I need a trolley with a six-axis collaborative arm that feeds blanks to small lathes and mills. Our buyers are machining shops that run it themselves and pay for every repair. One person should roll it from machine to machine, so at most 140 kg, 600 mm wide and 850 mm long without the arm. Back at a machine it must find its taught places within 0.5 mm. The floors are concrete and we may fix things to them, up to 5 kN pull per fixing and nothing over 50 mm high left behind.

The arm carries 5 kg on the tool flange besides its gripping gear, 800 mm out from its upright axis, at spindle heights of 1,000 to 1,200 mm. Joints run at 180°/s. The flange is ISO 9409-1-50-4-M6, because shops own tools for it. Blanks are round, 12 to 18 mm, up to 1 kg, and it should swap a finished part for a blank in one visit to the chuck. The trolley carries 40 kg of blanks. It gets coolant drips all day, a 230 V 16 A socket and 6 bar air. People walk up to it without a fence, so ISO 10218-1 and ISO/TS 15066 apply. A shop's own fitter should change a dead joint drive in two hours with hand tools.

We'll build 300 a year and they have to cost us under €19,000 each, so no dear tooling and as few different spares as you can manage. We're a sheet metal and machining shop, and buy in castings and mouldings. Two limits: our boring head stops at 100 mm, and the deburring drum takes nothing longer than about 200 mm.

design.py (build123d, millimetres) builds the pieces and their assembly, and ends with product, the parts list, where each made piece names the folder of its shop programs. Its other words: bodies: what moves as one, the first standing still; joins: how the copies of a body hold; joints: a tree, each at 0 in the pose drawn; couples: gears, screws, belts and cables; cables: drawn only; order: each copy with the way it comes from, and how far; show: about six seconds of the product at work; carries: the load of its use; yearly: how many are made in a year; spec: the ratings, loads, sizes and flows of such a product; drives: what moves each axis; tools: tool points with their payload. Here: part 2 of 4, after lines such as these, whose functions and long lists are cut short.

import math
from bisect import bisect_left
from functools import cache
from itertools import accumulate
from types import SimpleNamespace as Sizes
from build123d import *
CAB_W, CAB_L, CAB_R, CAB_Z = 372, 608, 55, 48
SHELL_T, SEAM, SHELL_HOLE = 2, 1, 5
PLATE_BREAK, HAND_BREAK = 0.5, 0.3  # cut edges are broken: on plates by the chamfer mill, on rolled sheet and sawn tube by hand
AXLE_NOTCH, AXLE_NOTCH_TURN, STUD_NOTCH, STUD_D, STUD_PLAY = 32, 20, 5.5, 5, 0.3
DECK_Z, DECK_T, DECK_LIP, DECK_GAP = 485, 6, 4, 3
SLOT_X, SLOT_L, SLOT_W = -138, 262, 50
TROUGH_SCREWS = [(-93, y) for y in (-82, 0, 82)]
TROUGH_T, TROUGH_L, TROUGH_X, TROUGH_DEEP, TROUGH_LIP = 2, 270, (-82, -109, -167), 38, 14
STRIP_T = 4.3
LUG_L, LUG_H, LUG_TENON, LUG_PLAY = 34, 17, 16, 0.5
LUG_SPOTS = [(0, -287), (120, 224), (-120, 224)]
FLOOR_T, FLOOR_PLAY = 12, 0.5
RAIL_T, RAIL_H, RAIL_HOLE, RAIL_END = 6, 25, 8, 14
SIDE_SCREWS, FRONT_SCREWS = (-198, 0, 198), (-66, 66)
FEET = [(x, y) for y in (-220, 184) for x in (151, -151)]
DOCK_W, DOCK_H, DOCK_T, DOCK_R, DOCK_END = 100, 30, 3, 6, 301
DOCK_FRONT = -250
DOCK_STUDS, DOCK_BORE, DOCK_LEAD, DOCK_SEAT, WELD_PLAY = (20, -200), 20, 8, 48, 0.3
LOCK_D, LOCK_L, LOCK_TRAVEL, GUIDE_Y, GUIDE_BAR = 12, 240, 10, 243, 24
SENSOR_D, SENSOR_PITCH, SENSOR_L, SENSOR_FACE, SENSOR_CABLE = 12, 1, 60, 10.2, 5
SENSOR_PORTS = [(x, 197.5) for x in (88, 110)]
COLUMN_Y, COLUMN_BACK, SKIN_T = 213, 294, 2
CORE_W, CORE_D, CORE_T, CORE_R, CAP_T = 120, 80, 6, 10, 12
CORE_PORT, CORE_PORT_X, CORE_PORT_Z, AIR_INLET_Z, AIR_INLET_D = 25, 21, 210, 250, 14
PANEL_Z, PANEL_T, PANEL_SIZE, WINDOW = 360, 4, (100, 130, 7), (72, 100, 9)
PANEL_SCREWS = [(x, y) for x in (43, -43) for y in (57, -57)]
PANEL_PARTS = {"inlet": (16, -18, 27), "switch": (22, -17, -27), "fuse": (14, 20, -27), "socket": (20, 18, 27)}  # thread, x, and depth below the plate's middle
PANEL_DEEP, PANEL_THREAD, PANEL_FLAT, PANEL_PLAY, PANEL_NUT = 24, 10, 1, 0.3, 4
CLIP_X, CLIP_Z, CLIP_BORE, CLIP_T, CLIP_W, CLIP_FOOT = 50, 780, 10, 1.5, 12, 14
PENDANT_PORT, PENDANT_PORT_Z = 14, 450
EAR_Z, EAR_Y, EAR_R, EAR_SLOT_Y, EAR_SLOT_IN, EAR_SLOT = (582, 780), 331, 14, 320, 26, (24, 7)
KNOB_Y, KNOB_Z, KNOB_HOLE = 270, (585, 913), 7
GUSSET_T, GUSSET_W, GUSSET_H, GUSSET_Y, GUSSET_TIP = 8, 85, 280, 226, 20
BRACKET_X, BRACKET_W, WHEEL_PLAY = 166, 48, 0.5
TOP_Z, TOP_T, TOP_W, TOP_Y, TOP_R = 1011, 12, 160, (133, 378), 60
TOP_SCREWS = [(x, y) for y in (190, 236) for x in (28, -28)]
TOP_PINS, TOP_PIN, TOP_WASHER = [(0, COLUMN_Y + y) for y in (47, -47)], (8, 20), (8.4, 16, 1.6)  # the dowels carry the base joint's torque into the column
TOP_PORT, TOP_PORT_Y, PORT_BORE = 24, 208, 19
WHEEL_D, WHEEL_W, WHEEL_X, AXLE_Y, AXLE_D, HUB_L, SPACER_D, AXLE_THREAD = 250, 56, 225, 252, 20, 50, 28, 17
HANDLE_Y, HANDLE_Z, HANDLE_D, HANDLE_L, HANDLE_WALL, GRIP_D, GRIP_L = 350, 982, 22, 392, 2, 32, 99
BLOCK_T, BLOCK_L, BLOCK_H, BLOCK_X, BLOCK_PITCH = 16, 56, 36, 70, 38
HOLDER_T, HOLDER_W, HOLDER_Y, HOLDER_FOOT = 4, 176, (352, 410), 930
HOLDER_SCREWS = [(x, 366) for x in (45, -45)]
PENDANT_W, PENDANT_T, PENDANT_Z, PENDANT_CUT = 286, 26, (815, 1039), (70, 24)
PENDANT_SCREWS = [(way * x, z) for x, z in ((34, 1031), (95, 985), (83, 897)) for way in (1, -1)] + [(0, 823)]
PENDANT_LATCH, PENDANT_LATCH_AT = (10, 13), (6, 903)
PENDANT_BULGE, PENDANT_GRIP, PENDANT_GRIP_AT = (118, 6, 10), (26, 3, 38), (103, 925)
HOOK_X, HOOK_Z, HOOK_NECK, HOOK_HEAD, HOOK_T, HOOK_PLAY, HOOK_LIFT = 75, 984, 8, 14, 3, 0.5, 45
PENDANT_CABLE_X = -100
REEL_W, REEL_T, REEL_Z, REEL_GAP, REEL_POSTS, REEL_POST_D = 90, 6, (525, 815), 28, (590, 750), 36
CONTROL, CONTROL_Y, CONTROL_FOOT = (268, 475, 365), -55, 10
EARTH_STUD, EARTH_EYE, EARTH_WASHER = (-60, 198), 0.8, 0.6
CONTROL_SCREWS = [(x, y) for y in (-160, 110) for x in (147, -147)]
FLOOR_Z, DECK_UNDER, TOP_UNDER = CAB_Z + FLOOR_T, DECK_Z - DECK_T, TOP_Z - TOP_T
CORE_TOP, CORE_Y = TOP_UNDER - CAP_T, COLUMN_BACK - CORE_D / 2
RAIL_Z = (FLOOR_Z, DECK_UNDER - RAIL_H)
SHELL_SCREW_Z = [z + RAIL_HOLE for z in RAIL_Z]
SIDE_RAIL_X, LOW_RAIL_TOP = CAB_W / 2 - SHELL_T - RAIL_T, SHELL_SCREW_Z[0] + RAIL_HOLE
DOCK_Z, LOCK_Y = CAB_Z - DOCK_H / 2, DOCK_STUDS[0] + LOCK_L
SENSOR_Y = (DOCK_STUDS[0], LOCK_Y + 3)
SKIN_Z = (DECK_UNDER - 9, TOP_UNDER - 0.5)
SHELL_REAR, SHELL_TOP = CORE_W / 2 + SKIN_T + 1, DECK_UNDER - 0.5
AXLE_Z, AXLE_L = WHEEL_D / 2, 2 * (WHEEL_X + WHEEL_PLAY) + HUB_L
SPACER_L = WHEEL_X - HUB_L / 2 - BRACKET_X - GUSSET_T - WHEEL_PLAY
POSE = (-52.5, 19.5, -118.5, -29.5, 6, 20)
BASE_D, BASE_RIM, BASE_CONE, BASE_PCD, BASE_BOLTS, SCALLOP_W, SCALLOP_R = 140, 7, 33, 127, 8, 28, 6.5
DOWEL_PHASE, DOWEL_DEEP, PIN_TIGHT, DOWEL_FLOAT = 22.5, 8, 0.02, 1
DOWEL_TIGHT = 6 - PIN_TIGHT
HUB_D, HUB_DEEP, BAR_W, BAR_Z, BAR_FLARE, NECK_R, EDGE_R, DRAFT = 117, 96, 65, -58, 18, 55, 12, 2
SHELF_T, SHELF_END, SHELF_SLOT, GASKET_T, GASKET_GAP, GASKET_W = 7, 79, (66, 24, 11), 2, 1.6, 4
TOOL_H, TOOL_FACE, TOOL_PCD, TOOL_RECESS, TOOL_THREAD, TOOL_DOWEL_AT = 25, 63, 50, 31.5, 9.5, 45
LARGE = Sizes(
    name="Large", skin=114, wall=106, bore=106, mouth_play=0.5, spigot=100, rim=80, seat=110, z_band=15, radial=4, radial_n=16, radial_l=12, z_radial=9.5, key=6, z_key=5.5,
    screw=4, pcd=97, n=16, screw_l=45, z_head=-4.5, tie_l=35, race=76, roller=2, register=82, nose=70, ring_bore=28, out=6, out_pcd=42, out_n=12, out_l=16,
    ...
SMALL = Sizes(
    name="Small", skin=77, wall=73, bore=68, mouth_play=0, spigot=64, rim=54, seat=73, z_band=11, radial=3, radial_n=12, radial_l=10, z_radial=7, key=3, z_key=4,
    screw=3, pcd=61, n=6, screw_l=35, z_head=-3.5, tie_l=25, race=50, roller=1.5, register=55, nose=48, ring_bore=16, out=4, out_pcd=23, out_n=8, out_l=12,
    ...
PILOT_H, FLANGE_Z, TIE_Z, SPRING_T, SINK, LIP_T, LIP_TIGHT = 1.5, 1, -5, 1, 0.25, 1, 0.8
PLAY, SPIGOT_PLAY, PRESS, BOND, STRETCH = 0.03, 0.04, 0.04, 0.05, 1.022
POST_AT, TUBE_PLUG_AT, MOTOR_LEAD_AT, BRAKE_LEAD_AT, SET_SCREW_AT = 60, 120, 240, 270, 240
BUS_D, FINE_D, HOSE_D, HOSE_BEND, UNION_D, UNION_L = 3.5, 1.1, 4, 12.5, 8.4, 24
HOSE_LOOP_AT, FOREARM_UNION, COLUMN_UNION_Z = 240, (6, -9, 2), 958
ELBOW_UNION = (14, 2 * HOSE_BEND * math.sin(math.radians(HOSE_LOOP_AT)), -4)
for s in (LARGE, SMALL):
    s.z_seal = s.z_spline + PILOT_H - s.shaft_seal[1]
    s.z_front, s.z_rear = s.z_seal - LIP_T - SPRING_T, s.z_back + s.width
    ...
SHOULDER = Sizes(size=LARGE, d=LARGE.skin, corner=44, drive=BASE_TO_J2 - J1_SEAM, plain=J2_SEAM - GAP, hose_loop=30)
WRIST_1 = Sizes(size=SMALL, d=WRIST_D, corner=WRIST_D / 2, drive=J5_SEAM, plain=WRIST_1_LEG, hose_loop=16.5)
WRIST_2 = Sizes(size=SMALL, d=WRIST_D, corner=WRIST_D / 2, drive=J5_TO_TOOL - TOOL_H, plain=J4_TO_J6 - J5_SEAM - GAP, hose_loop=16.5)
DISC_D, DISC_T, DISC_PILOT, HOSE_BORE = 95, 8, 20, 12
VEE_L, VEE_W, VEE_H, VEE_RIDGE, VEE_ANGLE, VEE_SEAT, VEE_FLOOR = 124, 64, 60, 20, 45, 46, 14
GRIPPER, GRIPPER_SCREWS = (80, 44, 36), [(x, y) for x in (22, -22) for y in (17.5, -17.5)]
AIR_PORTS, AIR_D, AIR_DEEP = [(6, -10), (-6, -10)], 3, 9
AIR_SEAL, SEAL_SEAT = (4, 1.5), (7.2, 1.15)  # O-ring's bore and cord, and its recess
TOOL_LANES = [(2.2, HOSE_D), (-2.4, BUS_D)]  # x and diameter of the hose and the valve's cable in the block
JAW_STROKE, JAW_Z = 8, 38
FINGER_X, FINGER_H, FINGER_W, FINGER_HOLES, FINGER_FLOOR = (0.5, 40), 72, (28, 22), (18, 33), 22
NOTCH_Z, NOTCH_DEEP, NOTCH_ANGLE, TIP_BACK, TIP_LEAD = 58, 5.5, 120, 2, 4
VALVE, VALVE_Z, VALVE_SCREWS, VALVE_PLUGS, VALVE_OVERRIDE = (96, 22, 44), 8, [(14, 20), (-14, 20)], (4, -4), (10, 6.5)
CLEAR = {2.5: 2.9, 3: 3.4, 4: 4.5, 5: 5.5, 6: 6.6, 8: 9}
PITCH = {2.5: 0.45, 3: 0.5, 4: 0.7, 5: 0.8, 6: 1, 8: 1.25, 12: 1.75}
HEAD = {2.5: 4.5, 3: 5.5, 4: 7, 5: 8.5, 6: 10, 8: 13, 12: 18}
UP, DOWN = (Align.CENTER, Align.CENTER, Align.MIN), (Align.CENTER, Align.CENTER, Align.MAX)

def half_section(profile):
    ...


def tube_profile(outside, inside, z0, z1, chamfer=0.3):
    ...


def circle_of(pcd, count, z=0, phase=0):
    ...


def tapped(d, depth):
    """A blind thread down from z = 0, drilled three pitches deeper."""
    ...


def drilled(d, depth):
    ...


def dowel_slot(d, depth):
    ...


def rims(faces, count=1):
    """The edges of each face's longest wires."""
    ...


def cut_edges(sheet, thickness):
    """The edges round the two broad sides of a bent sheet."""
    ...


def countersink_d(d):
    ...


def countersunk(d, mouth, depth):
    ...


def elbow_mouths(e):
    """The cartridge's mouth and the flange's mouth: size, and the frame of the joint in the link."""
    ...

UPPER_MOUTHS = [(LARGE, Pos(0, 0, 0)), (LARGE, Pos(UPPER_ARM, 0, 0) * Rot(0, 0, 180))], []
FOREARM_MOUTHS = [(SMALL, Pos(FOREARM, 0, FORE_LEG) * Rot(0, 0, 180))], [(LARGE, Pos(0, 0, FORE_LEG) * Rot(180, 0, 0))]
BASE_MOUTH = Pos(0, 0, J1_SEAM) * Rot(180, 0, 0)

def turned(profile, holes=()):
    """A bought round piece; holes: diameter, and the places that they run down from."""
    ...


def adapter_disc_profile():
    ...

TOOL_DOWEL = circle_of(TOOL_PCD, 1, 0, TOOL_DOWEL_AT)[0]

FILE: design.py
def make_adapter_disc():
    with BuildPart() as disc:
        revolve(half_section(adapter_disc_profile()), Axis.Z)
        with PolarLocations(TOOL_PCD / 2, 4):
            Hole(CLEAR[6] / 2)
        add(TOOL_DOWEL * Rot(180, 0, 0) * dowel_slot(6, DISC_T), mode=Mode.SUBTRACT)
    return disc.part


VEE_SIDE = VEE_H - (VEE_L - VEE_RIDGE) / 2 * math.tan(math.radians(VEE_ANGLE))
VEE_OUTLINE = [(VEE_L / 2, 0), (VEE_L / 2, VEE_SIDE), (VEE_RIDGE / 2, VEE_H), (-VEE_RIDGE / 2, VEE_H), (-VEE_L / 2, VEE_SIDE), (-VEE_L / 2, 0)]
VEE_SEATS = [Pos(way * VEE_RIDGE / 2, 0, VEE_H) * Rot(0, way * VEE_ANGLE, 0) * Pos(way * VEE_SEAT, 0, 0) for way in (1, -1)]
VALVE_FACE = [Pos(x, -VEE_W / 2, z) * Rot(90, 0, 0) for x, z in VALVE_SCREWS]
AIR_CROSSINGS = [(seat * Pos(x, y, -AIR_DEEP)).position for seat in VEE_SEATS for x, y in AIR_PORTS]
AIR_MOUTHS = [Pos(p.X, -VEE_W / 2, p.Z) * Rot(90, 0, 0) for p in AIR_CROSSINGS]
AIR_JOINTS = [*AIR_MOUTHS, *(seat * Pos(x, y) for seat in VEE_SEATS for x, y in AIR_PORTS)]
AIR_CROSS_DEEP = VEE_W / 2 + AIR_PORTS[0][1] + 2


def make_gripper_block():
    with BuildPart() as block:
        with BuildSketch(Plane.XZ):
            Polygon(*VEE_OUTLINE, align=None)
        extrude(amount=VEE_W / 2, both=True)
        Hole(HOSE_BORE / 2)
        Cylinder(DISC_PILOT / 2, 4, align=UP, mode=Mode.SUBTRACT)
        with Locations(circle_of(TOOL_PCD, 4, VEE_H)):
            CounterBoreHole(CLEAR[6] / 2, 5.5, VEE_H - VEE_FLOOR)
        add(TOOL_DOWEL * Rot(180, 0, 0) * dowel_slot(6, DOWEL_DEEP), mode=Mode.SUBTRACT)
        with Locations([seat * Pos(x, y) for seat in VEE_SEATS for x, y in GRIPPER_SCREWS] + VALVE_FACE):
            add(tapped(4, 9.5), mode=Mode.SUBTRACT)
        with Locations([seat * Pos(x, y) for seat in VEE_SEATS for x, y in AIR_PORTS]):  # air passages
            add(drilled(AIR_D, AIR_DEEP + 2), mode=Mode.SUBTRACT)
        with Locations(AIR_MOUTHS):
            add(drilled(AIR_D, AIR_CROSS_DEEP), mode=Mode.SUBTRACT)
    return block.part


FINGER_OUTLINE = [(FINGER_W[0] / 2, 0), (FINGER_W[1] / 2, FINGER_H), (-FINGER_W[1] / 2, FINGER_H), (-FINGER_W[0] / 2, 0)]
NOTCH_SLOPE = math.tan(math.radians(90 - NOTCH_ANGLE / 2))


def make_finger():
    with BuildPart() as finger:
        with BuildSketch(Plane.YZ.offset(FINGER_X[0])):
            Polygon(*FINGER_OUTLINE, align=None)
        extrude(amount=FINGER_X[1] - FINGER_X[0])
        with BuildSketch(Plane.XZ):
            with Locations((FINGER_X[0], 0)):
                Polygon((0, NOTCH_Z - NOTCH_DEEP / NOTCH_SLOPE), (NOTCH_DEEP, NOTCH_Z), (TIP_BACK, NOTCH_Z + (NOTCH_DEEP - TIP_BACK) / NOTCH_SLOPE),
                        (TIP_BACK, FINGER_H - TIP_LEAD), (TIP_BACK + TIP_LEAD * NOTCH_SLOPE, FINGER_H), (0, FINGER_H), align=None)
        extrude(amount=FINGER_W[0], both=True, mode=Mode.SUBTRACT)
        with Locations([(x, 0, FINGER_H) for x in FINGER_HOLES]):
            CounterBoreHole(CLEAR[4] / 2, 4, FINGER_H - FINGER_FLOOR)
    return finger.part


def make_gripper():
    length, width, high = GRIPPER
    with BuildPart() as body:
        Box(*GRIPPER, align=UP)
        chamfer(body.edges().filter_by(Axis.Z), 1.5)
        with Locations((0, 0, high)):
            Box(length, 18.1, 6, align=DOWN, mode=Mode.SUBTRACT)
        with Locations((0, 0, high - 5)):
            Box(length, 25.1, 6.05, align=DOWN, mode=Mode.SUBTRACT)
        with Locations([(x, y, high) for x, y in GRIPPER_SCREWS]):
            CounterBoreHole(CLEAR[4] / 2, 3.7, 9)
        with Locations([(way * length / 2, 0, 11) for way in (1, -1)]):
            Box(3, 24, 4, mode=Mode.SUBTRACT)
        with Locations([(0, way * width / 2, high - 8) for way in (1, -1)]):
            Box(30, 5, 16, mode=Mode.SUBTRACT)
        with Locations(AIR_PORTS):
            Cylinder(AIR_D / 2, 6, align=UP, mode=Mode.SUBTRACT)
            Cylinder(SEAL_SEAT[0] / 2, SEAL_SEAT[1], align=UP, mode=Mode.SUBTRACT)
    return body.part


def make_air_seal():
    with BuildPart() as ring:
        Torus(sum(AIR_SEAL) / 2, AIR_SEAL[1] / 2)
    return ring.part


def make_tool_cable_seal():
    tight = 1.1 * HOSE_BORE
    return turned([(0, 2), (HOSE_BORE + 4, 2, 0.5), (HOSE_BORE + 4, 0), (tight, 0), (tight, -8, 1), (0, -8)], [(d, [Pos(x, 0, 2)]) for x, d in TOOL_LANES])


def make_jaw():
    length, middle = FINGER_X[1] - FINGER_X[0] - 1, sum(FINGER_X) / 2 - 0.5
    with BuildPart() as jaw:
        with Locations((middle, 0, GRIPPER[2] - 11)):
            Box(length, 25, 5.95, align=UP)
            Box(length, 18, JAW_Z - GRIPPER[2] + 11, align=UP)
        with Locations([(x, 0, JAW_Z) for x in FINGER_HOLES]):
            Hole(2, 10)
    return jaw.part


def make_valve():
    length, thick, high = VALVE
    with BuildPart() as valve:
        with Locations((0, -(VEE_W + thick) / 2, VALVE_Z)):
            Box(*VALVE, align=UP)
        fillet(valve.edges().filter_by(Axis.Y), 4)
        with Locations([at * Pos(0, 0, thick) for at in VALVE_FACE]):
            Hole(CLEAR[4] / 2)
        with Locations(AIR_MOUTHS):
            Cylinder(AIR_D / 2, 6, align=UP, mode=Mode.SUBTRACT)
            Cylinder(SEAL_SEAT[0] / 2, SEAL_SEAT[1], align=UP, mode=Mode.SUBTRACT)
        y, top = -(VEE_W + thick) / 2, VALVE_Z + high
        with Locations([(x, y, top - 1) for x in VALVE_PLUGS]):  # air inlet and bus plug
            Cylinder(3.5, 3, align=UP)
        with Locations((VALVE_OVERRIDE[0], y + VALVE_OVERRIDE[1], top)):  # the slotted head of the hand override
            Cylinder(4, 1.5, align=UP)
            with Locations((0, 0, 1.5)):
                Box(1.2, 8, 1, align=DOWN, mode=Mode.SUBTRACT)
        with Locations(Pos(2 - length / 2, y + 2, top - 14) * Rot(0, -90, 0), Pos(32, y - thick / 2, top - 12) * Rot(90, 0, 0)):  # silencers
            Cylinder(5.5, 8, align=UP)
        with Locations(Pos(length / 2, y, top - 14) * Rot(0, 90, 0)):  # swivel throttle
            Cylinder(4, 12, align=UP)
            with Locations(Pos(0, -2, 12) * Rot(90, 0, 0)):
                Cylinder(6, 16)
    return valve.part


# ---------------------------------------------------------------- trolley
FLOOR_INSET = SHELL_T + FLOOR_PLAY


def floor_outline():
    with BuildSketch() as sketch:
        RectangleRounded(CAB_W - 2 * FLOOR_INSET, CAB_L - 2 * FLOOR_INSET, CAB_R - FLOOR_INSET)
        with Locations([(way * (SIDE_RAIL_X + RAIL_T / 2), 0) for way in (1, -1)]):
            Rectangle(RAIL_T, rail_length(SIDE_SCREWS) + 2 * FLOOR_PLAY, mode=Mode.SUBTRACT)
        with Locations(SENSOR_PORTS):
            Circle(PENDANT_PORT / 2, mode=Mode.SUBTRACT)
    return sketch.sketch


def make_floor_plate():
    with BuildPart() as floor:
        extrude(floor_outline(), FLOOR_T)
        chamfer(rims(floor.faces().filter_by(Plane.XY)), PLATE_BREAK)
        with Locations(FEET):
            Hole(6)
        with Locations(CONTROL_SCREWS):
            Hole(3)
        with Locations(EARTH_STUD):
            Hole(2.5)
    return floor.part


DOCK_SEATS = [*((DOCK_SEAT, y) for y in DOCK_STUDS), (GUIDE_BAR + WELD_PLAY, GUIDE_Y)]
SENSOR_HOLES = [(d, Pos(DOCK_W / 2, y) * Rot(0, 90, 0)) for d, y in zip((SENSOR_D + 0.5, SENSOR_D), SENSOR_Y)]


def make_dock_tube():
    with BuildPart() as tube:
        with BuildSketch(Plane.XZ.offset(-DOCK_END)):
            RectangleRounded(DOCK_W, DOCK_H, DOCK_R)
            RectangleRounded(DOCK_W - 2 * DOCK_T, DOCK_H - 2 * DOCK_T, DOCK_R - DOCK_T, mode=Mode.SUBTRACT)
        extrude(amount=DOCK_END - DOCK_FRONT)
        chamfer(rims(tube.faces().filter_by(Plane.XZ), 2), HAND_BREAK)
        for d, y in DOCK_SEATS:
            with Locations((0, y)):
                Hole(d / 2)
        chamfer([edge for face in tube.faces().filter_by(Plane.XY) if abs(face.center().Z) > DOCK_H / 2 - 1 for wire in face.inner_wires() for edge in wire.edges()], PLATE_BREAK)
        for d, at in SENSOR_HOLES:
            with Locations(at):
                Cylinder(d / 2, 2 * DOCK_T + 4, mode=Mode.SUBTRACT)
    return tube.part


def dock_socket_profile():
    """The chamfers take the welds to the tube's two walls."""
    d, half = DOCK_SEAT - WELD_PLAY, DOCK_H / 2
    return [(DOCK_BORE + 2 * DOCK_LEAD, -half), (d, -half, 1.5), (d, half, 1.5), (DOCK_BORE, half, 0.3), (DOCK_BORE, DOCK_LEAD - half)]


# Thread, pitch and place in a socket's wall: for the lock screw and for the stud's sensor. The front socket's stay empty.
SOCKET_THREADS = [(LOCK_D, PITCH[LOCK_D], Pos(0, DOCK_SEAT / 2) * Rot(-90, 0, 0)), (SENSOR_D, SENSOR_PITCH, Pos(DOCK_SEAT / 2, 0) * Rot(0, 90, 0))]


def make_dock_socket():
    with BuildPart() as socket:
        revolve(half_section(dock_socket_profile()), Axis.Z)
        for d, _, at in SOCKET_THREADS:
            with Locations(at):
                Cylinder(d / 2, DOCK_SEAT / 2 - DOCK_BORE / 3, align=DOWN, mode=Mode.SUBTRACT)
    return socket.part


GUIDE_HOLE = LOCK_D + 0.5, Pos(0, GUIDE_BAR / 2) * Rot(-90, 0, 0)


def make_lock_guide():
    with BuildPart() as guide:
        Cylinder(GUIDE_BAR / 2, DOCK_H)
        with Locations(GUIDE_HOLE[1]):
            Hole(GUIDE_HOLE[0] / 2)
    return guide.part


def rail_length(holes):
    return holes[-1] - holes[0] + 2 * RAIL_END


def make_rail(holes):
    with BuildPart() as rail:
        Box(rail_length(holes), RAIL_H, RAIL_T, align=(Align.CENTER, Align.MIN, Align.MIN))
        with Locations([(x, RAIL_HOLE) for x in holes]):
            Hole(2)
    return rail.part


def make_side_rail():
    return make_rail(SIDE_SCREWS)


def make_front_rail():
    return make_rail(FRONT_SCREWS)


CORE_SIDES = [Pos(way * CORE_W / 2, 0, 0) * Rot(0, way * 90, 0) for way in (1, -1)]
KNOB_SPOTS = [Pos(0, KNOB_Y, z) * side for z in KNOB_Z for side in CORE_SIDES]
# Diameter and place of the holes in the core's walls, which look outward: axle, controller's cables, air hose, pendant's cable.
CORE_HOLES = [*((AXLE_D + 2, Pos(0, AXLE_Y, AXLE_Z) * side) for side in CORE_SIDES),
              *((CORE_PORT, Pos(x, COLUMN_BACK - CORE_D, CORE_PORT_Z) * Rot(90, 0, 0)) for x in (-CORE_PORT_X, CORE_PORT_X)),
              (PENDANT_PORT, Pos(0, COLUMN_BACK - CORE_D, AIR_INLET_Z) * Rot(90, 0, 0)),
              (PENDANT_PORT, Pos(CORE_PORT_X, COLUMN_BACK, PENDANT_PORT_Z) * Rot(-90, 0, 0))]
GROMMET_SPOTS = [at for _, at in CORE_HOLES[2:]]
# The connector plate's inner face; its z looks backward and its y down.
PANEL = Pos(0, COLUMN_BACK + GASKET_GAP, PANEL_Z) * Rot(-90, 0, 0)
PANEL_SEAT, PANEL_EARTH = PANEL * Pos(0, 0, -GASKET_GAP), PANEL * Rot(0, 180, 0)
PANEL_SPOTS = {name: PANEL * Pos(x, y, PANEL_T) for name, (_, x, y) in PANEL_PARTS.items()}
AIR_INLET, CLIP = Pos(0, COLUMN_BACK, AIR_INLET_Z) * Rot(-90, 0, 0), Pos(CLIP_X - CLIP_FOOT, COLUMN_BACK - CORE_D, CLIP_Z) * Rot(90, 0, 0)
CORE_THREADS = [*((6, at) for at in KNOB_SPOTS), *((6, Pos(0, COLUMN_BACK, z) * Rot(-90, 0, 0)) for z in REEL_POSTS),
                *((5, PANEL_SEAT * Pos(*spot)) for spot in PANEL_SCREWS), (5, CLIP), (AIR_INLET_D, AIR_INLET)]


def make_column_core():
    with BuildPart() as core:
        with BuildSketch(Plane.XY.offset(FLOOR_Z)):
            with Locations((0, CORE_Y)):
                RectangleRounded(CORE_W, CORE_D, CORE_R)
                RectangleRounded(CORE_W - 2 * CORE_T, CORE_D - 2 * CORE_T, CORE_R - CORE_T, mode=Mode.SUBTRACT)
        extrude(amount=CORE_TOP - FLOOR_Z)
        for d, at in CORE_HOLES + CORE_THREADS:
            with Locations(at):
                Cylinder(d / 2, 2 * CORE_T + 2, mode=Mode.SUBTRACT)
        with BuildSketch(Plane(PANEL_SEAT)):
            RectangleRounded(*WINDOW)
        extrude(amount=-CORE_T, mode=Mode.SUBTRACT)
    return core.part


def panel_outline():
    with BuildSketch() as sketch:
        RectangleRounded(*PANEL_SIZE)
        with Locations(PANEL_SCREWS):
            Circle(CLEAR[5] / 2, mode=Mode.SUBTRACT)
    return sketch.sketch


def flatted(d):
    """The section of a thread with a flat, or of its hole."""
    with BuildSketch() as sketch:
        Circle(d / 2)
        with Locations((0, d / 2 - PANEL_FLAT)):
            Rectangle(d, d, align=(Align.CENTER, Align.MIN), mode=Mode.SUBTRACT)
    return sketch.sketch


def make_connector_plate():
    """The flats in its holes keep switch, fuse holder and sockets from turning. The thread in its middle is for its earth screw."""
    with BuildPart() as plate:
        with BuildSketch():
            add(panel_outline())
            for d, x, y in PANEL_PARTS.values():
                add(Pos(x, y) * flatted(d + PANEL_PLAY), mode=Mode.SUBTRACT)
        extrude(amount=PANEL_T)
        Hole(2.5)
    return plate.part


def make_plate_gasket():
    with BuildPart() as gasket:
        with BuildSketch():
            add(panel_outline())
            RectangleRounded(*WINDOW, mode=Mode.SUBTRACT)
        extrude(amount=GASKET_T)
    return gasket.part

def column_outline(radius, back):
    """A half round about the arm's axis that runs on straight to the back."""
    with BuildSketch() as sketch:
        with Locations((0, COLUMN_Y)):
            Circle(radius)
            Rectangle(2 * radius, back - COLUMN_Y, align=(Align.CENTER, Align.MIN))
    return sketch.sketch


def make_column_cap():
    with BuildPart() as cap:
        extrude(column_outline(CORE_W / 2 - 0.5, COLUMN_BACK), CAP_T)
        with Locations(TOP_SCREWS):
            Hole(4)
        with Locations(TOP_PINS):
            Hole((TOP_PIN[0] - PIN_TIGHT) / 2)
        with Locations((0, TOP_PORT_Y)):
            Hole(TOP_PORT / 2)
    return cap.part


GUSSET_OUTLINE = [(0, 0), (GUSSET_W, 0), (GUSSET_W, GUSSET_TIP), (GUSSET_TIP, GUSSET_H), (0, GUSSET_H)]


def make_gusset():
    with BuildPart() as gusset:
        with BuildSketch():
            Polygon(*GUSSET_OUTLINE, align=None)
        extrude(amount=GUSSET_T)
    return gusset.part


def make_axle_bracket():
    with BuildPart() as bracket:
        with BuildSketch():
            Circle(BRACKET_W / 2)
            Rectangle(BRACKET_W, AXLE_Z - FLOOR_Z, align=(Align.CENTER, Align.MAX))
            Circle(AXLE_D / 2 + 0.25, mode=Mode.SUBTRACT)
        extrude(amount=GUSSET_T)
    return bracket.part


AXLE_ENDS = [Pos(0, 0, AXLE_L / 2), Rot(180, 0, 0) * Pos(0, 0, AXLE_L / 2)]


def make_axle():
    with BuildPart() as axle:
        Cylinder(AXLE_D / 2, AXLE_L)
        with Locations(AXLE_ENDS):
            add(tapped(8, AXLE_THREAD), mode=Mode.SUBTRACT)
    return axle.part


def wheel_spacer_profile():
    return tube_profile(SPACER_D, AXLE_D + 0.5, 0, SPACER_L, 0.5)


def make_wheel_spacer():
    with BuildPart() as spacer:
        revolve(half_section(wheel_spacer_profile()), Axis.Z)
    return spacer.part


def stud_notch():
    """In the trolley's y and z; its top rests on the stud."""
    with BuildSketch() as notch:
        SlotCenterPoint((SIDE_SCREWS[-1], CAB_Z), (SIDE_SCREWS[-1], SHELL_SCREW_Z[0] + (STUD_D - STUD_NOTCH) / 2), STUD_NOTCH)
    return notch.sketch


def make_right_shell():
    with BuildPart() as shell:
        with BuildSketch(Plane.XY.offset(CAB_Z)):
            RectangleRounded(CAB_W, CAB_L, CAB_R)
            RectangleRounded(CAB_W - 2 * SHELL_T, CAB_L - 2 * SHELL_T, CAB_R - SHELL_T, mode=Mode.SUBTRACT)
            for edge, side in ((SEAM / 2, Align.MAX), (SHELL_REAR, Align.MIN)):
                with Locations((edge, 0)):
                    Rectangle(CAB_W, CAB_L, align=(Align.MAX, side), mode=Mode.SUBTRACT)
        extrude(amount=SHELL_TOP - CAB_Z)
        with BuildSketch(Plane.YZ.offset(CAB_W / 2)):
            add(stud_notch())
        extrude(amount=-SHELL_T, mode=Mode.SUBTRACT)
        with BuildSketch(Plane.XY.offset(CAB_Z)):
            with Locations((CAB_W / 2 - CAB_R, CAB_L / 2 - CAB_R)):
                start = AXLE_Y - AXLE_NOTCH / 2 - CAB_L / 2 + CAB_R
                Polygon((0, start), (2 * CAB_R, start), (2 * CAB_R, 2 * CAB_R * math.tan(math.radians(AXLE_NOTCH_TURN))), (0, 0), align=None)
        extrude(amount=AXLE_Z + AXLE_NOTCH / 2 - CAB_Z, mode=Mode.SUBTRACT)
        chamfer(cut_edges(shell.part, SHELL_T), HAND_BREAK)
        with Locations([at for at in SHELL_SPOTS if at.position.X > 0]):
            Hole(SHELL_HOLE / 2, 4)
    return shell.part


def make_left_shell():
    with BuildPart() as shell:
        add(make_right_shell())
        mirror(about=Plane.YZ, mode=Mode.REPLACE)
    return shell.part


RAIL_SPOTS = [at for z in SHELL_SCREW_Z for at in (
    *(Pos(way * CAB_W / 2, y, z) * Rot(0, way * 90, 0) for y in SIDE_SCREWS[::-1] for way in (1, -1)),
    *(Pos(x, -CAB_L / 2, z) * Rot(90, 0, 0) for x in FRONT_SCREWS))]
STUD_SPOTS, SHELL_SPOTS = RAIL_SPOTS[:2], RAIL_SPOTS[2:]


def deck_outline():
    with BuildSketch() as sketch:
        RectangleRounded(CAB_W + 2 * DECK_LIP, CAB_L + 2 * DECK_LIP, CAB_R + DECK_LIP)
        add(column_outline(CORE_W / 2 + SKIN_T + DECK_GAP, CAB_L), mode=Mode.SUBTRACT)
        fillet(sketch.vertices().group_by(Axis.Y)[-1].sort_by_distance((0, CAB_L))[:2], 4)
        with Locations((SLOT_X, 0)):
            SlotOverall(SLOT_L, SLOT_W, rotation=90, mode=Mode.SUBTRACT)
        with Locations(LUG_SPOTS):
            Rectangle(DECK_T + LUG_PLAY, LUG_TENON + LUG_PLAY, mode=Mode.SUBTRACT)
    return sketch.sketch


def make_deck():
    with BuildPart() as deck:
        extrude(deck_outline(), DECK_T)
        chamfer(rims(deck.faces().filter_by(Plane.XY), 2), PLATE_BREAK)
        with Locations([(x, y, DECK_T) for x, y in TROUGH_SCREWS]):
            add(countersunk(CLEAR[4], countersink_d(4), DECK_T), mode=Mode.SUBTRACT)
    return deck.part


def make_tray_lug():
    with BuildPart() as lug:
        with BuildSketch() as sketch:
            Rectangle(LUG_L, LUG_H, align=(Align.CENTER, Align.MIN))
            fillet(sketch.vertices().group_by(Axis.Y)[-1], 3)
            Rectangle(LUG_TENON, DECK_T, align=(Align.CENTER, Align.MAX))
        extrude(amount=DECK_T)
    return lug.part


def folded(points, thickness):
    """The section of a sheet whose middle runs through the points, bent at an inside radius of one thickness."""
    with BuildSketch() as sketch:
        with BuildLine():
            FilletPolyline(*points, radius=1.5 * thickness)
            offset(amount=thickness / 2, side=Side.LEFT, closed=True)
        make_face()
        with BuildLine():
            FilletPolyline(*points, radius=1.5 * thickness)
            offset(amount=thickness / 2, side=Side.RIGHT, closed=True)
        make_face()
    return sketch.sketch


# The trough is a closed pan. Its outer wall is the lowest, so that it would overflow along the shell, clear of the controller.
TROUGH_LINE = [(TROUGH_X[0], -TROUGH_T / 2), (TROUGH_X[1], -TROUGH_T / 2), (TROUGH_X[1], -TROUGH_DEEP), (TROUGH_X[2], -TROUGH_DEEP), (TROUGH_X[2], -TROUGH_LIP)]
HOLDER_LINE = [(HOLDER_Y[0], TOP_Z + HOLDER_T / 2), (HOLDER_Y[1] - HOLDER_T / 2, TOP_Z + HOLDER_T / 2), (HOLDER_Y[1] - HOLDER_T / 2, HOLDER_FOOT)]


def make_cable_trough():
    with BuildPart() as trough:
        extrude(Plane.XZ * folded(TROUGH_LINE, TROUGH_T), TROUGH_L / 2, both=True)
        with Locations(TROUGH_SCREWS):
            Hole(SHELL_HOLE / 2, 4)
    return trough.part


def make_trough_end():
    with BuildPart() as end:
        with BuildSketch() as sketch:
            with Locations((TROUGH_X[2] - TROUGH_T / 2, -0.5)):
                Rectangle(TROUGH_X[1] - TROUGH_X[2] + TROUGH_T, TROUGH_DEEP + TROUGH_T / 2 - 0.5, align=(Align.MIN, Align.MAX))
            fillet(sketch.vertices().group_by(Axis.Y)[0], 2 * TROUGH_T)
        extrude(amount=TROUGH_T)
    return end.part


def hook_notches():
    """In x and z: the notches that the pendant's studs drop into. Each widens upward, to a window in the bend that lets the stud's head through."""
    neck, head, wide = (HOOK_NECK + HOOK_PLAY) / 2, HOOK_HEAD / 2 + HOOK_PLAY, TOP_Z - 2 * HOLDER_T
    with BuildSketch() as notches:
        with Locations([(way * HOOK_X, HOOK_Z + HOOK_PLAY / 2) for way in (1, -1)]):
            Circle(neck)
        with Locations((HOOK_X, 0), (-HOOK_X, 0)):
            side = [(neck, HOOK_Z + HOOK_PLAY / 2), (neck, wide - HOOK_NECK), (head, wide), (head, TOP_Z + HOLDER_T)]
            Polygon(*side, *((-x, z) for x, z in side[::-1]), align=None)
    return notches.sketch


HOOK_WINDOW_Y = HOLDER_Y[1] - HOLDER_T - HOOK_T - 4


def make_pendant_holder():
    with BuildPart() as holder:
        extrude(Plane.YZ * folded(HOLDER_LINE, HOLDER_T), HOLDER_W / 2, both=True)
        with Locations([(x, y, TOP_Z) for x, y in HOLDER_SCREWS]):
            Hole(CLEAR[6] / 2, 6)
        with BuildSketch(Plane.XZ.offset(-HOLDER_Y[1])):
            add(hook_notches())
        extrude(amount=HOLDER_Y[1] - HOOK_WINDOW_Y, mode=Mode.SUBTRACT)
    return holder.part


def ear_outline():
    with BuildSketch() as ear:
        with Locations((COLUMN_BACK, EAR_Z[0])):
            Rectangle(EAR_Y - COLUMN_BACK, EAR_Z[1] - EAR_Z[0], align=Align.MIN)
        fillet(ear.vertices().group_by(Axis.X)[-1], EAR_R)
        with Locations((EAR_SLOT_Y, EAR_Z[0] + EAR_SLOT_IN), (EAR_SLOT_Y, EAR_Z[1] - EAR_SLOT_IN)):
            SlotOverall(*EAR_SLOT, rotation=90, mode=Mode.SUBTRACT)
    return ear.sketch


def make_column_skin():
    with BuildPart() as skin:
        with BuildSketch(Plane.XY.offset(SKIN_Z[0])):
            add(column_outline(CORE_W / 2 + SKIN_T, COLUMN_BACK))
            add(column_outline(CORE_W / 2, COLUMN_BACK), mode=Mode.SUBTRACT)
        extrude(amount=SKIN_Z[1] - SKIN_Z[0])
        for x in (CORE_W / 2, -CORE_W / 2 - SKIN_T):
            extrude(Plane.YZ.offset(x) * ear_outline(), SKIN_T)
        chamfer(cut_edges(skin.part, SKIN_T), HAND_BREAK)
        with Locations(KNOB_SPOTS):
            Hole(KNOB_HOLE / 2, 4)
    return skin.part


BLOCK_SCREWS = [(way * BLOCK_X, HANDLE_Y + y) for way in (1, -1) for y in (BLOCK_PITCH / 2, -BLOCK_PITCH / 2)]
ARM_AXIS = Pos(0, COLUMN_Y, 0)


def top_plate_outline():
    with BuildSketch() as sketch:
        with Locations((0, TOP_Y[0])):
            Rectangle(TOP_W, TOP_Y[1] - TOP_Y[0], align=(Align.CENTER, Align.MIN))
        fillet(sketch.vertices().group_by(Axis.Y)[0], TOP_R)
        fillet(sketch.vertices().group_by(Axis.Y)[-1], 3)
        with Locations((0, TOP_PORT_Y)):
            Circle(TOP_PORT / 2, mode=Mode.SUBTRACT)
    return sketch.sketch


def make_top_plate():
    with BuildPart() as plate:
        extrude(top_plate_outline(), TOP_T)
        chamfer(rims(plate.faces().filter_by(Plane.XY)), PLATE_BREAK)
        with Locations(TOP_SCREWS):
            Hole(CLEAR[8] / 2)
        with Locations(TOP_PINS):
            Hole(TOP_PIN[0] / 2)
        with Locations([ARM_AXIS * at for at in circle_of(BASE_PCD, BASE_BOLTS)]):
            Hole(3)
        with Locations([ARM_AXIS * at for at in circle_of(BASE_PCD, 2, 0, DOWEL_PHASE)]):
            Hole(DOWEL_TIGHT / 2)
        with Locations(BLOCK_SCREWS + HOLDER_SCREWS):
            Hole(3)
    return plate.part


BLOCK_TOP = TOP_UNDER - HANDLE_Z


def make_handle_block():
    with BuildPart() as block:
        with BuildSketch() as sketch:
            with Locations((0, BLOCK_TOP)):
                Rectangle(BLOCK_L, BLOCK_H, align=(Align.CENTER, Align.MAX))
            fillet(sketch.vertices().group_by(Axis.Y)[0], 3)
            Circle(HANDLE_D / 2 + 0.1, mode=Mode.SUBTRACT)
        extrude(amount=BLOCK_T)
        with Locations([Pos(way * BLOCK_PITCH / 2, BLOCK_TOP, BLOCK_T / 2) * Rot(90, 0, 0) for way in (1, -1)]):
            Hole(CLEAR[6] / 2)
        with Locations(Pos(0, BLOCK_TOP - BLOCK_H, BLOCK_T / 2) * Rot(90, 0, 0)):
            Hole(3, BLOCK_H / 2)
    return block.part


def make_handle_bar():
    with BuildPart() as bar:
        Cylinder(HANDLE_D / 2, HANDLE_L)
        Hole(HANDLE_D / 2 - HANDLE_WALL)
    return bar.part


def make_reel_plate():
    with BuildPart() as plate:
        with BuildSketch():
            with Locations((0, sum(REEL_Z) / 2)):
                SlotOverall(REEL_Z[1] - REEL_Z[0], REEL_W, rotation=90)
            with Locations([(0, z) for z in REEL_POSTS]):
                Circle(CLEAR[6] / 2, mode=Mode.SUBTRACT)
        extrude(amount=REEL_T)
    return plate.part


def reel_post_profile():
    return [(CLEAR[6], 0), (REEL_POST_D, 0, 0.5), (REEL_POST_D, REEL_GAP, 0.5), (CLEAR[6], REEL_GAP)]


def make_reel_post():
    with BuildPart() as post:
        revolve(half_section(reel_post_profile()), Axis.Z)
    return post.part


# ---------------------------------------------------------------- bought pieces of the trolley
RIM_D, TYRE_R, TYRE_RIBS, TYRE_RIB = 178, 19, (208, 214, 220, 226, 232), 1


def make_tyre():
    half = WHEEL_W / 2
    with BuildPart() as tyre:
        with BuildSketch(Plane.XZ) as section:
            Polygon((RIM_D / 2, 3 - half), (RIM_D / 2 + 10, 3 - half), (RIM_D / 2 + 12, -half), (WHEEL_D / 2, -half), (WHEEL_D / 2, half),
                    (RIM_D / 2 + 12, half), (RIM_D / 2 + 10, half - 3), (RIM_D / 2, half - 3), align=None)
            fillet(section.vertices().group_by(Axis.X)[-1], TYRE_R)
            for d in TYRE_RIBS:
                z = half - TYRE_R + math.sqrt(TYRE_R ** 2 - max((d - WHEEL_D) / 2 + TYRE_R, 0) ** 2)
                with Locations((d / 2, z), (d / 2, -z)):
                    Circle(TYRE_RIB / 2)
        revolve(axis=Axis.Z)
    return tyre.part


def make_wheel_hub():
    half, dish, hub = HUB_L / 2, 148, 44
    side = [(AXLE_D + 0.3, half, 0.5), (hub, half, 2), (hub, 3), (dish - 8, 3), (dish - 6, half - 9), (dish + 4, half - 9), (dish + 6, half - 2), (RIM_D - 6, half - 2), (RIM_D - 4, half + 1), (RIM_D, half + 1)]
    with BuildPart() as wheel:
        revolve(half_section(side + [(p[0], -p[1], *p[2:]) for p in side[::-1]]), Axis.Z)
        with PolarLocations((dish + hub) / 4 + 1, 6, 15):
            Box((dish - hub) / 2 + 2, 5, HUB_L - 20)
    return wheel.part


def make_wheel_cap():
    return turned([(8.4, 0), (38, 0), (38, 6, 3), (15, 6), (15, 2), (8.4, 2)])


def make_foot():
    with BuildPart() as foot:
        revolve(half_section([(0, 4), (50, 4), (50, 8), (44, 11), (18, 18), (12, 18), (12, 78, 1), (0, 78)]), Axis.Z)
        with BuildSketch(Plane.XY.offset(18)):
            RegularPolygon(7, 6, major_radius=False)
        extrude(amount=8)
    return foot.part


def make_foot_pad():
    return turned([(0, 0), (49, 0, 1), (49, 4), (0, 4)])


def make_grip():
    tight = round(HANDLE_D / STRETCH, 1)
    return turned([(tight, 0), (GRIP_D, 0, 1), (GRIP_D, 5), (GRIP_D - 3, 8), (GRIP_D, GRIP_L / 2), (GRIP_D - 1, GRIP_L, 3), (0, GRIP_L), (0, GRIP_L - 3), (tight, GRIP_L - 3)])


def make_knob():
    return turned([(0, -8), (6, -8, 0.6), (6, 0), (13, 0, 0.5), (13, 12, 1.5), (0, 12)])


SCREEN, SCREEN_AT, STOP_AT = (222, 140), (0, 912), (0, 1011)


def make_pendant():
    half, (low, high), (cut_x, cut_z) = PENDANT_W / 2, PENDANT_Z, PENDANT_CUT
    with BuildPart() as pendant:
        with BuildSketch(Plane.XZ.offset(-HOLDER_Y[1] - PENDANT_T)) as outline:
            Polygon((-half, low), (half, low), (half, high - cut_z), (half - cut_x, high), (cut_x - half, high), (-half, high - cut_z), align=None)
            fillet(outline.vertices(), 16)
        extrude(amount=PENDANT_T)
        fillet(pendant.edges().filter_by(Plane.XZ), 5)
        with Locations((SCREEN_AT[0], HOLDER_Y[1] + PENDANT_T, SCREEN_AT[1])):
            Box(SCREEN[0], 4, SCREEN[1], mode=Mode.SUBTRACT)
        with BuildSketch(Plane.XZ.offset(-HOLDER_Y[1])):  # the bulge behind the stop button
            with Locations((0, TOP_Z + HOLDER_T + 2)):
                RectangleRounded(PENDANT_BULGE[0], PENDANT_BULGE[2], 4, align=(Align.CENTER, Align.MIN))
        extrude(amount=PENDANT_BULGE[1], taper=20)
        with BuildSketch(Plane.XZ.offset(-HOLDER_Y[1])):  # hollows for the fingers
            with Locations([(way * PENDANT_GRIP_AT[0], PENDANT_GRIP_AT[1]) for way in (1, -1)]):
                RectangleRounded(PENDANT_GRIP[0], PENDANT_GRIP[2], 8)
        extrude(amount=-PENDANT_GRIP[1], mode=Mode.SUBTRACT)
        with Locations([Pos(x, HOLDER_Y[1], z) * Rot(90, 0, 0) for x, z in PENDANT_SCREWS]):  # the case's screws lie sunk
            Cylinder(2.5, 2, align=DOWN, mode=Mode.SUBTRACT)
        with Locations(Pos(PENDANT_LATCH_AT[0], HOLDER_Y[1], PENDANT_LATCH_AT[1]) * Rot(90, 0, 0)):  # a latch lies flush in its recess
            Box(*PENDANT_LATCH, 2, align=DOWN, mode=Mode.SUBTRACT)
            Box(PENDANT_LATCH[0] / 3, PENDANT_LATCH[1] - 2, 2, align=DOWN)
        with Locations([Pos(way * HOOK_X, HOLDER_Y[1], HOOK_Z) * Rot(90, 0, 0) for way in (1, -1)]):  # studs to hang it by
            gap = HOLDER_T + HOOK_PLAY
            add(turned([(0, 0), (HOOK_NECK, 0), (HOOK_NECK, gap), (HOOK_HEAD, gap, 1), (HOOK_HEAD, gap + HOOK_T, 0.5), (0, gap + HOOK_T)]))
        with Locations((PENDANT_CABLE_X, HOLDER_Y[1] + PENDANT_T / 2, low)):
            Cone(5, 7, 18, align=DOWN)
    return pendant.part


def make_screen():
    with BuildPart() as screen:
        Box(SCREEN[0] - 2.4, 1.5, SCREEN[1] - 2.4, align=(Align.CENTER, Align.MIN, Align.CENTER))
    return screen.part


def make_stop_button():
    return turned([(0, 0), (30, 0), (30, 2), (18, 2), (18, 9), (30, 10), (30, 17, 3), (0, 17)])


def make_controller():
    width, length, high = CONTROL
    with BuildPart() as box:
        with Locations((0, CONTROL_Y, CONTROL_FOOT)):
            Box(*CONTROL, align=UP)
        fillet(box.edges().filter_by(Axis.X), 6)
        with Locations([(0, y) for x, y in CONTROL_SCREWS if x > 0]):
            Box(width - 20, 30, CONTROL_FOOT, align=UP)
            Box(2 * CONTROL_SCREWS[0][0] + 22, 30, 3, align=UP)
        with Locations(CONTROL_SCREWS):
            Hole(CLEAR[6] / 2)
        with Locations((width / 2, CONTROL_Y, CONTROL_FOOT + high / 2)):  # door, its lock, and two hinges at its rear edge; it opens 55 degrees beside the wheel, and then lifts off
            Box(4, length - 20, high - 20)
            with Locations([(2, length / 2 - 10, way * high / 3) for way in (1, -1)]):
                Cylinder(4, 40)
            with Locations(Pos(0, 40 - length / 2, 0) * Rot(0, 90, 0)):
                Cylinder(13, 6, align=UP)
        with BuildSketch(Plane.YZ):  # carrying handle
            with Locations((CONTROL_Y, CONTROL_FOOT + high)):
                Trapezoid(160, 40, 70, align=(Align.CENTER, Align.MIN))
                Trapezoid(110, 26, 70, align=(Align.CENTER, Align.MIN), mode=Mode.SUBTRACT)
        extrude(amount=11, both=True)
    return box.part


def panel_body(d, deep):
    """The thread that passes the connector plate, with its flat, and the body behind it."""
    with BuildPart() as body:
        extrude(flatted(d), PANEL_THREAD, dir=(0, 0, -1))
        Cylinder(d / 2 - 1.5, deep, align=DOWN)
    return body.part


def make_socket(d):
    with BuildPart() as socket:
        revolve(half_section([(0, 0), (d + 2, 0), (d + 2, 18, 0.5), (d - 2, 18), (d - 2, 6), (0, 6)]), Axis.Z)
        with BuildSketch():
            RegularPolygon(d / 2 + 1.5, 6, major_radius=False)
        extrude(amount=3.5)
        add(panel_body(d, PANEL_THREAD))
    return socket.part


def make_main_switch():
    with BuildPart() as switch:
        revolve(half_section([(0, 0), (36, 0), (36, 6, 1), (0, 6)]), Axis.Z)
        with BuildSketch(Plane.XY.offset(6)):
            SlotOverall(32, 9)
        extrude(amount=16)
        with Locations(Pos(8, 0, 14) * Rot(90, 0, 0)):  # for a padlock
            Hole(3.25)
        add(panel_body(PANEL_PARTS["switch"][0], PANEL_DEEP))
    return switch.part


def make_fuse_holder():
    with BuildPart() as holder:
        revolve(half_section([(0, 0), (18, 0), (18, 3), (15, 3), (15, 14, 1), (0, 14)]), Axis.Z)
        with Locations((0, 0, 14)):
            Box(10, 1.5, 3, mode=Mode.SUBTRACT)
        add(panel_body(PANEL_PARTS["fuse"][0], PANEL_DEEP))
    return holder.part


def make_panel_nut(name):
    d = PANEL_PARTS[name][0]
    return make_nut(d, d + 4, PANEL_NUT)


def make_dock_sensor():
    return turned([(0, 0), (SENSOR_D, 0, 0.5), (SENSOR_D, SENSOR_L - 6), (10, SENSOR_L - 6), (10, SENSOR_L, 1), (0, SENSOR_L)])


def make_cable_clip():
    """Strap and lining are drawn as one"""
    r = CLIP_BORE / 2 + CLIP_T
    with BuildPart() as clip:
        with BuildSketch(Plane.XZ):
            with Locations((CLIP_FOOT, r)):
                Circle(r)
                Circle(CLIP_BORE / 2, mode=Mode.SUBTRACT)
            with Locations((CLIP_FOOT, 0)):
                Rectangle(CLIP_FOOT + CLIP_W / 2, CLIP_T, align=(Align.MAX, Align.MIN))
        extrude(amount=CLIP_W / 2, both=True)
        Hole(CLEAR[5] / 2)
    return clip.part


def make_shell_stud():
    with BuildPart() as stud:
        revolve(half_section([(0, -SHELL_T - RAIL_T), (4, -SHELL_T - RAIL_T, 0.5), (4, -SHELL_T), (STUD_D, -SHELL_T), (STUD_D, STUD_PLAY),
                              (9, STUD_PLAY, 0.5), (9, STUD_PLAY + 3, 0.5), (0, STUD_PLAY + 3)]), Axis.Z)
        with BuildSketch(Plane.XY.offset(STUD_PLAY + 3)):
            RegularPolygon(1.25, 6, major_radius=False)
        extrude(amount=-2, mode=Mode.SUBTRACT)
    return stud.part


def make_column_strip():
    """Stuck in the deck's opening; it is drawn into the column's skin, which squeezes it."""
    outside = CORE_W / 2 + SKIN_T + DECK_GAP
    with BuildPart() as strip:
        with BuildSketch():
            add(column_outline(outside, COLUMN_BACK))
            add(column_outline(outside - STRIP_T, COLUMN_BACK), mode=Mode.SUBTRACT)
        extrude(amount=DECK_T)
    return strip.part


def make_earth_terminal():
    with BuildPart() as terminal:
        with BuildSketch():
            SlotCenterPoint((2, 0), (4, 0), 10)
            Circle(2.65, mode=Mode.SUBTRACT)
        extrude(amount=EARTH_EYE)
        with Locations(Pos(7, 0, 2.6) * Rot(0, 90, 0)):
            Cylinder(2.5, 9, align=UP)
    return terminal.part


def make_bush(hole, bore, length, rim=5):
    tight = round(hole * STRETCH, 1)
    return turned([(bore, 2, 0.5), (hole + rim, 2, 0.5), (hole + rim, 0), (tight, 0), (tight, -length, 0.5), (bore, -length, 0.3)])


def make_air_inlet():
    """A regulator on a bulkhead stub, with its knob on top and its push-in port behind."""
    with BuildPart() as inlet:
        revolve(half_section([(0, -14), (10, -14), (10, -8), (AIR_INLET_D, -8), (AIR_INLET_D, 0), (11, 0), (11, 40, 1), (0, 40)]), Axis.Z)
        Box(26, 30, 28, align=UP)
        with Locations(Pos(0, -15, 14) * Rot(90, 0, 0)):
            Cylinder(10, 22, align=UP)
        Hole(HOSE_D / 2)
    return inlet.part


# ---------------------------------------------------------------- fasteners
KEY = {2.5: 2, 3: 2.5, 4: 3, 5: 4, 6: 5, 8: 6, 12: 10}


@cache
def make_screw(standard, d, length):
    shank, button = [(0, -length), (d, -length, 0.12 * d)], {4: 7.6, 5: 9.5, 6: 10.5, 8: 14}.get(d)
    head, key = {
        "ISO4762": lambda: ([(d, 0), (HEAD[d], 0), (HEAD[d], d, 0.1 * d), (0, d)], KEY[d]),
        "ISO7380": lambda: ([(d, 0), (button, 0), (button, 0.08 * d), (0.85 * button, 0.3 * d), (0.5 * button, 0.55 * d), (0, 0.55 * d)], 0.63 * d),
        "ISO10642": lambda: ([(d, -0.62 * d), (2.24 * d, 0), (0, 0)], 0.63 * d),
        "ISO4026": lambda: ([(d, 0), (0, 0)], d / 2)}[standard]()
    with BuildPart() as screw:
        revolve(half_section(shank + head), Axis.Z)
        with BuildSketch(Plane.XY.offset(head[-1][1])):
            RegularPolygon(key / 2, 6, major_radius=False)
        extrude(amount=-0.45 * d, mode=Mode.SUBTRACT)
    return screw.part


def make_nut(d, flats, high):
    with BuildPart() as nut:
        with BuildSketch():
            RegularPolygon(flats / 2, 6, major_radius=False)
            Circle(d / 2, mode=Mode.SUBTRACT)
        extrude(amount=high)
    return nut.part


def make_washer(bore, d, thickness):
    return turned(tube_profile(d, bore, 0, thickness, 0.1))


def make_dowel(d, length):
    return turned([(0, 0), (d, 0, 0.1 * d), (d, length, 0.1 * d), (0, length)])


# ---------------------------------------------------------------- where the links stand
# Each joint has a frame on the link that holds its cartridge, and one that turns with its output; z looks out of the mouth.
FLIP = Rot(180, 0, 0)
BASE = Pos(0, COLUMN_Y, TOP_Z)
OUT_1 = BASE * BASE_MOUTH
DRIVE_1 = OUT_1 * Rot(0, 0, -POSE[0])
AT_SHOULDER = DRIVE_1 * Pos(0, 0, -SHOULDER.drive)
OUT_2 = AT_SHOULDER * elbow_mouths(SHOULDER)[1][0][1]
AT_UPPER = DRIVE_2 = OUT_2 * Rot(0, 0, 180 + POSE[1])
DRIVE_3 = AT_UPPER * UPPER_MOUTHS[0][1][1]
OUT_3 = DRIVE_3 * Rot(0, 0, 180 + POSE[2])
AT_FOREARM = OUT_3 * FOREARM_MOUTHS[1][0][1].inverse()
DRIVE_4 = AT_FOREARM * FOREARM_MOUTHS[0][0][1]
OUT_4 = DRIVE_4 * Rot(0, 0, 180 + POSE[3])
AT_WRIST_1 = OUT_4 * elbow_mouths(WRIST_1)[1][0][1].inverse()
DRIVE_5 = AT_WRIST_1 * Pos(0, 0, WRIST_1.drive)
OUT_5 = DRIVE_5 * Rot(0, 0, 180 + POSE[4])
AT_WRIST_2 = OUT_5 * elbow_mouths(WRIST_2)[1][0][1].inverse()
DRIVE_6 = AT_WRIST_2 * Pos(0, 0, WRIST_2.drive)
OUT_6 = DRIVE_6 * Rot(0, 0, POSE[5] - 90)
TOOL = OUT_6 * Pos(0, 0, TOOL_H)
VEE = TOOL * Pos(0, 0, DISC_T)
DRIVES, OUTS = [DRIVE_1, DRIVE_2, DRIVE_3, DRIVE_4, DRIVE_5, DRIVE_6], [OUT_1, OUT_2, OUT_3, OUT_4, OUT_5, OUT_6]
LARGE_DRIVES, SMALL_DRIVES, LARGE_OUTS, SMALL_OUTS = DRIVES[:3], DRIVES[3:], OUTS[:3], OUTS[3:]
JOINT_SIZES = [LARGE] * 3 + [SMALL] * 3
COVERS = [at * Pos(0, 0, -HUB_DEEP) * FLIP for at in (DRIVE_2, DRIVE_3)]
GRIPPERS = [VEE * seat for seat in VEE_SEATS]
JAWS = [at * Rot(0, 0, turn) for at in GRIPPERS for turn in (0, 180)]
SIDES = [Rot(0, 90, 0), Rot(0, -90, 0)]
AXLE = Pos(0, AXLE_Y, AXLE_Z)
WHEELS = [AXLE * side * Pos(0, 0, WHEEL_X) for side in SIDES]
REEL_SPOTS = [Pos(0, COLUMN_BACK + REEL_GAP + REEL_T, z) * Rot(-90, 0, 0) for z in REEL_POSTS]
LOCK = Pos(0, LOCK_Y, DOCK_Z) * Rot(-90, 0, 0)
SENSORS = [Pos(SENSOR_FACE, y, DOCK_Z) * SIDES[0] for y in SENSOR_Y]
EARTHS = [Pos(*EARTH_STUD, FLOOR_Z), PANEL_EARTH]
IN_ELBOWS = [at * Pos(*ELBOW_UNION) * SIDES[0] for at in (AT_SHOULDER, AT_WRIST_1, AT_WRIST_2)]
UNIONS = [Pos(0, TOP_PORT_Y, COLUMN_UNION_Z), IN_ELBOWS[0], AT_FOREARM * Pos(*FOREARM_UNION), *IN_ELBOWS[1:]]
UPRIGHT_X, UPRIGHT_Y = Location(Plane.XZ), Location(Plane.YZ)


def spread(frames, piece, places=(Pos(0, 0, 0),)):
    """Copies of a piece at the given places in each of the frames."""
    return [frame * place * piece for frame in frames for place in places]

def bearing_places(s):
    return [Pos(0, 0, s.z_front - s.width), Pos(0, 0, s.z_rear - s.width)]


def rear_circle(s, pcd, z, phase=0, count=3):
    return [at * FLIP for at in circle_of(pcd, count, z, phase)]


def head_places(s):
    return [Pos(-s.head_r, 0, s.z_board), Pos(-s.head_r, 0, s.z_parts) * FLIP]


def plug_places(s):
    """The board's plugs: for the lead along the link, and for the one through the tube."""
    return [rear_circle(s, 2 * s.plug_r, s.z_parts, phase, 1)[0] for phase in (0, TUBE_PLUG_AT)]


if __name__ == "__main__":
    L, S = LARGE, SMALL
    assembly = Compound(children=[
        Pos(0, 0, CAB_Z) * make_floor_plate(),  # Floor plate-1
        Pos(0, 0, DOCK_Z) * make_dock_tube(),  # Dock tube-1
        *spread([Pos(0, y, DOCK_Z) for y in DOCK_STUDS], make_dock_socket()),  # Dock socket
        Pos(0, GUIDE_Y, DOCK_Z) * make_lock_guide(),  # Lock guide-1
        LOCK * make_screw("ISO4762", LOCK_D, LOCK_L),  # Lock screw-1
        *spread(SENSORS, make_dock_sensor()),  # Dock sensor
        *spread(SENSORS, make_nut(SENSOR_D, 18, 6), [Pos(0, 0, DOCK_W / 2 - SENSOR_FACE)]),  # Sensor nut
        *spread([Pos(x, y, FLOOR_Z) for x, y in SENSOR_PORTS], make_bush(PENDANT_PORT, SENSOR_CABLE + 0.2, FLOOR_T)),  # Floor grommet
        Pos(0, 0, 0) * make_column_core(),  # Column core-1
        Pos(0, 0, CORE_TOP) * make_column_cap(),  # Column cap-1
        *spread([Pos(CORE_W / 2, GUSSET_Y + GUSSET_T, FLOOR_Z), Pos(-CORE_W / 2, GUSSET_Y, FLOOR_Z) * Rot(0, 0, 180)], make_gusset(), [UPRIGHT_X]),  # Gusset
        *spread([AXLE * Pos(x, 0, 0) for x in (BRACKET_X, -BRACKET_X - GUSSET_T)], make_axle_bracket(), [UPRIGHT_Y]),  # Axle bracket
        *spread([at * Rot(0, 0, turn) for at in (Pos(0, 0, LOW_RAIL_TOP) * FLIP, Pos(0, 0, RAIL_Z[1])) for turn in (0, 180)], make_side_rail(), [Pos(SIDE_RAIL_X, 0, 0) * UPRIGHT_Y]),  # Side rail
        *spread([Pos(0, SHELL_T + RAIL_T - CAB_L / 2, z) for z in RAIL_Z], make_front_rail(), [UPRIGHT_X]),  # Front rail
        Pos(0, 0, 0) * make_right_shell(),  # Right shell-1
        Pos(0, 0, 0) * make_left_shell(),  # Left shell-1
        *spread(SHELL_SPOTS, make_screw("ISO7380", 4, 8)),  # Shell screw
        *spread(STUD_SPOTS, make_shell_stud()),  # Shell stud
        Pos(0, 0, DECK_UNDER) * make_deck(),  # Deck-1
        *spread([Pos(x - DECK_T / 2, y, DECK_Z) for x, y in LUG_SPOTS], make_tray_lug(), [UPRIGHT_Y]),  # Tray lug
        Pos(0, 0, DECK_UNDER) * make_cable_trough(),  # Cable trough-1
        *spread([Pos(0, y, DECK_UNDER) for y in (TROUGH_L / 2 + TROUGH_T, -TROUGH_L / 2)], make_trough_end(), [UPRIGHT_X]),  # Trough end
        Pos(0, 0, DECK_UNDER) * make_column_strip(),  # Column strip-1
        *spread([Pos(x, y, DECK_Z - SINK) for x, y in TROUGH_SCREWS], make_screw("ISO10642", 4, 16)),  # Trough screw
        *spread([Pos(x, y, DECK_UNDER - TROUGH_T) * FLIP for x, y in TROUGH_SCREWS], make_nut(4, 7, 3.2)),  # Trough nut
        *spread([Pos(x, y) for x, y in FEET], make_foot()),  # Foot
        *spread([Pos(x, y) for x, y in FEET], make_foot_pad()),  # Foot pad
        *spread([Pos(x, y, CAB_Z) * FLIP for x, y in FEET], make_nut(12, 18, 6)),  # Foot nut
        AXLE * SIDES[0] * make_axle(),  # Axle-1
        *spread([AXLE * side * Pos(0, 0, BRACKET_X + GUSSET_T) for side in SIDES], make_wheel_spacer()),  # Wheel spacer
        *spread(WHEELS, make_wheel_hub()),  # Wheel hub
        *spread(WHEELS, make_tyre()),  # Tyre
        *spread([AXLE * side * AXLE_ENDS[0] for side in SIDES], make_wheel_cap()),  # Wheel cap
        *spread([AXLE * side * AXLE_ENDS[0] * Pos(0, 0, 2) for side in SIDES], make_screw("ISO7380", 8, 16)),  # Wheel screw
        Pos(0, 0, FLOOR_Z) * make_controller(),  # Controller-1
        *spread([Pos(x, y, FLOOR_Z + 3) for x, y in CONTROL_SCREWS], make_screw("ISO4762", 6, 12)),  # Controller screw
        *spread(EARTHS, make_washer(5.3, 10, EARTH_WASHER)),  # Earth washer
        *spread(EARTHS, make_earth_terminal(), [Pos(0, 0, EARTH_WASHER)]),  # Earth terminal
        *spread(EARTHS, make_screw("ISO4762", 5, 8), [Pos(0, 0, EARTH_WASHER + EARTH_EYE)]),  # Earth screw
        *spread(GROMMET_SPOTS[:2], make_bush(CORE_PORT, PORT_BORE, CORE_T)),  # Wide grommet
        *spread(GROMMET_SPOTS[2:], make_bush(PENDANT_PORT, 6.2, CORE_T)),  # Narrow grommet
        Pos(0, TOP_PORT_Y, TOP_Z) * make_bush(TOP_PORT, PORT_BORE, TOP_T),  # Arm cable sleeve-1
        CLIP * make_cable_clip(),  # Cable clip-1
        CLIP * Pos(0, 0, CLIP_T) * make_screw("ISO7380", 5, 8),  # Clip screw-1
        AIR_INLET * make_air_inlet(),  # Air inlet-1
        PANEL_SEAT * make_plate_gasket(),  # Plate gasket-1
        PANEL * make_connector_plate(),  # Connector plate-1
        *spread([PANEL * Pos(x, y, PANEL_T) for x, y in PANEL_SCREWS], make_screw("ISO7380", 5, 12)),  # Plate screw
        PANEL_SPOTS["inlet"] * make_socket(PANEL_PARTS["inlet"][0]),  # Mains inlet-1
        PANEL_SPOTS["switch"] * make_main_switch(),  # Main switch-1
        PANEL_SPOTS["fuse"] * make_fuse_holder(),  # Fuse holder-1
        PANEL_SPOTS["socket"] * make_socket(PANEL_PARTS["socket"][0]),  # Machine socket-1
        PANEL_SPOTS["inlet"] * Pos(0, 0, -PANEL_T - PANEL_NUT) * make_panel_nut("inlet"),  # Inlet nut-1
        PANEL_SPOTS["switch"] * Pos(0, 0, -PANEL_T - PANEL_NUT) * make_panel_nut("switch"),  # Switch nut-1
        PANEL_SPOTS["fuse"] * Pos(0, 0, -PANEL_T - PANEL_NUT) * make_panel_nut("fuse"),  # Fuse nut-1
        PANEL_SPOTS["socket"] * Pos(0, 0, -PANEL_T - PANEL_NUT) * make_panel_nut("socket"),  # Socket nut-1
        Pos(0, 0, 0) * make_column_skin(),  # Column skin-1
        *spread(KNOB_SPOTS, make_knob(), [Pos(0, 0, SKIN_T)]),  # Knob
        Pos(0, 0, TOP_UNDER) * make_top_plate(),  # Top plate-1
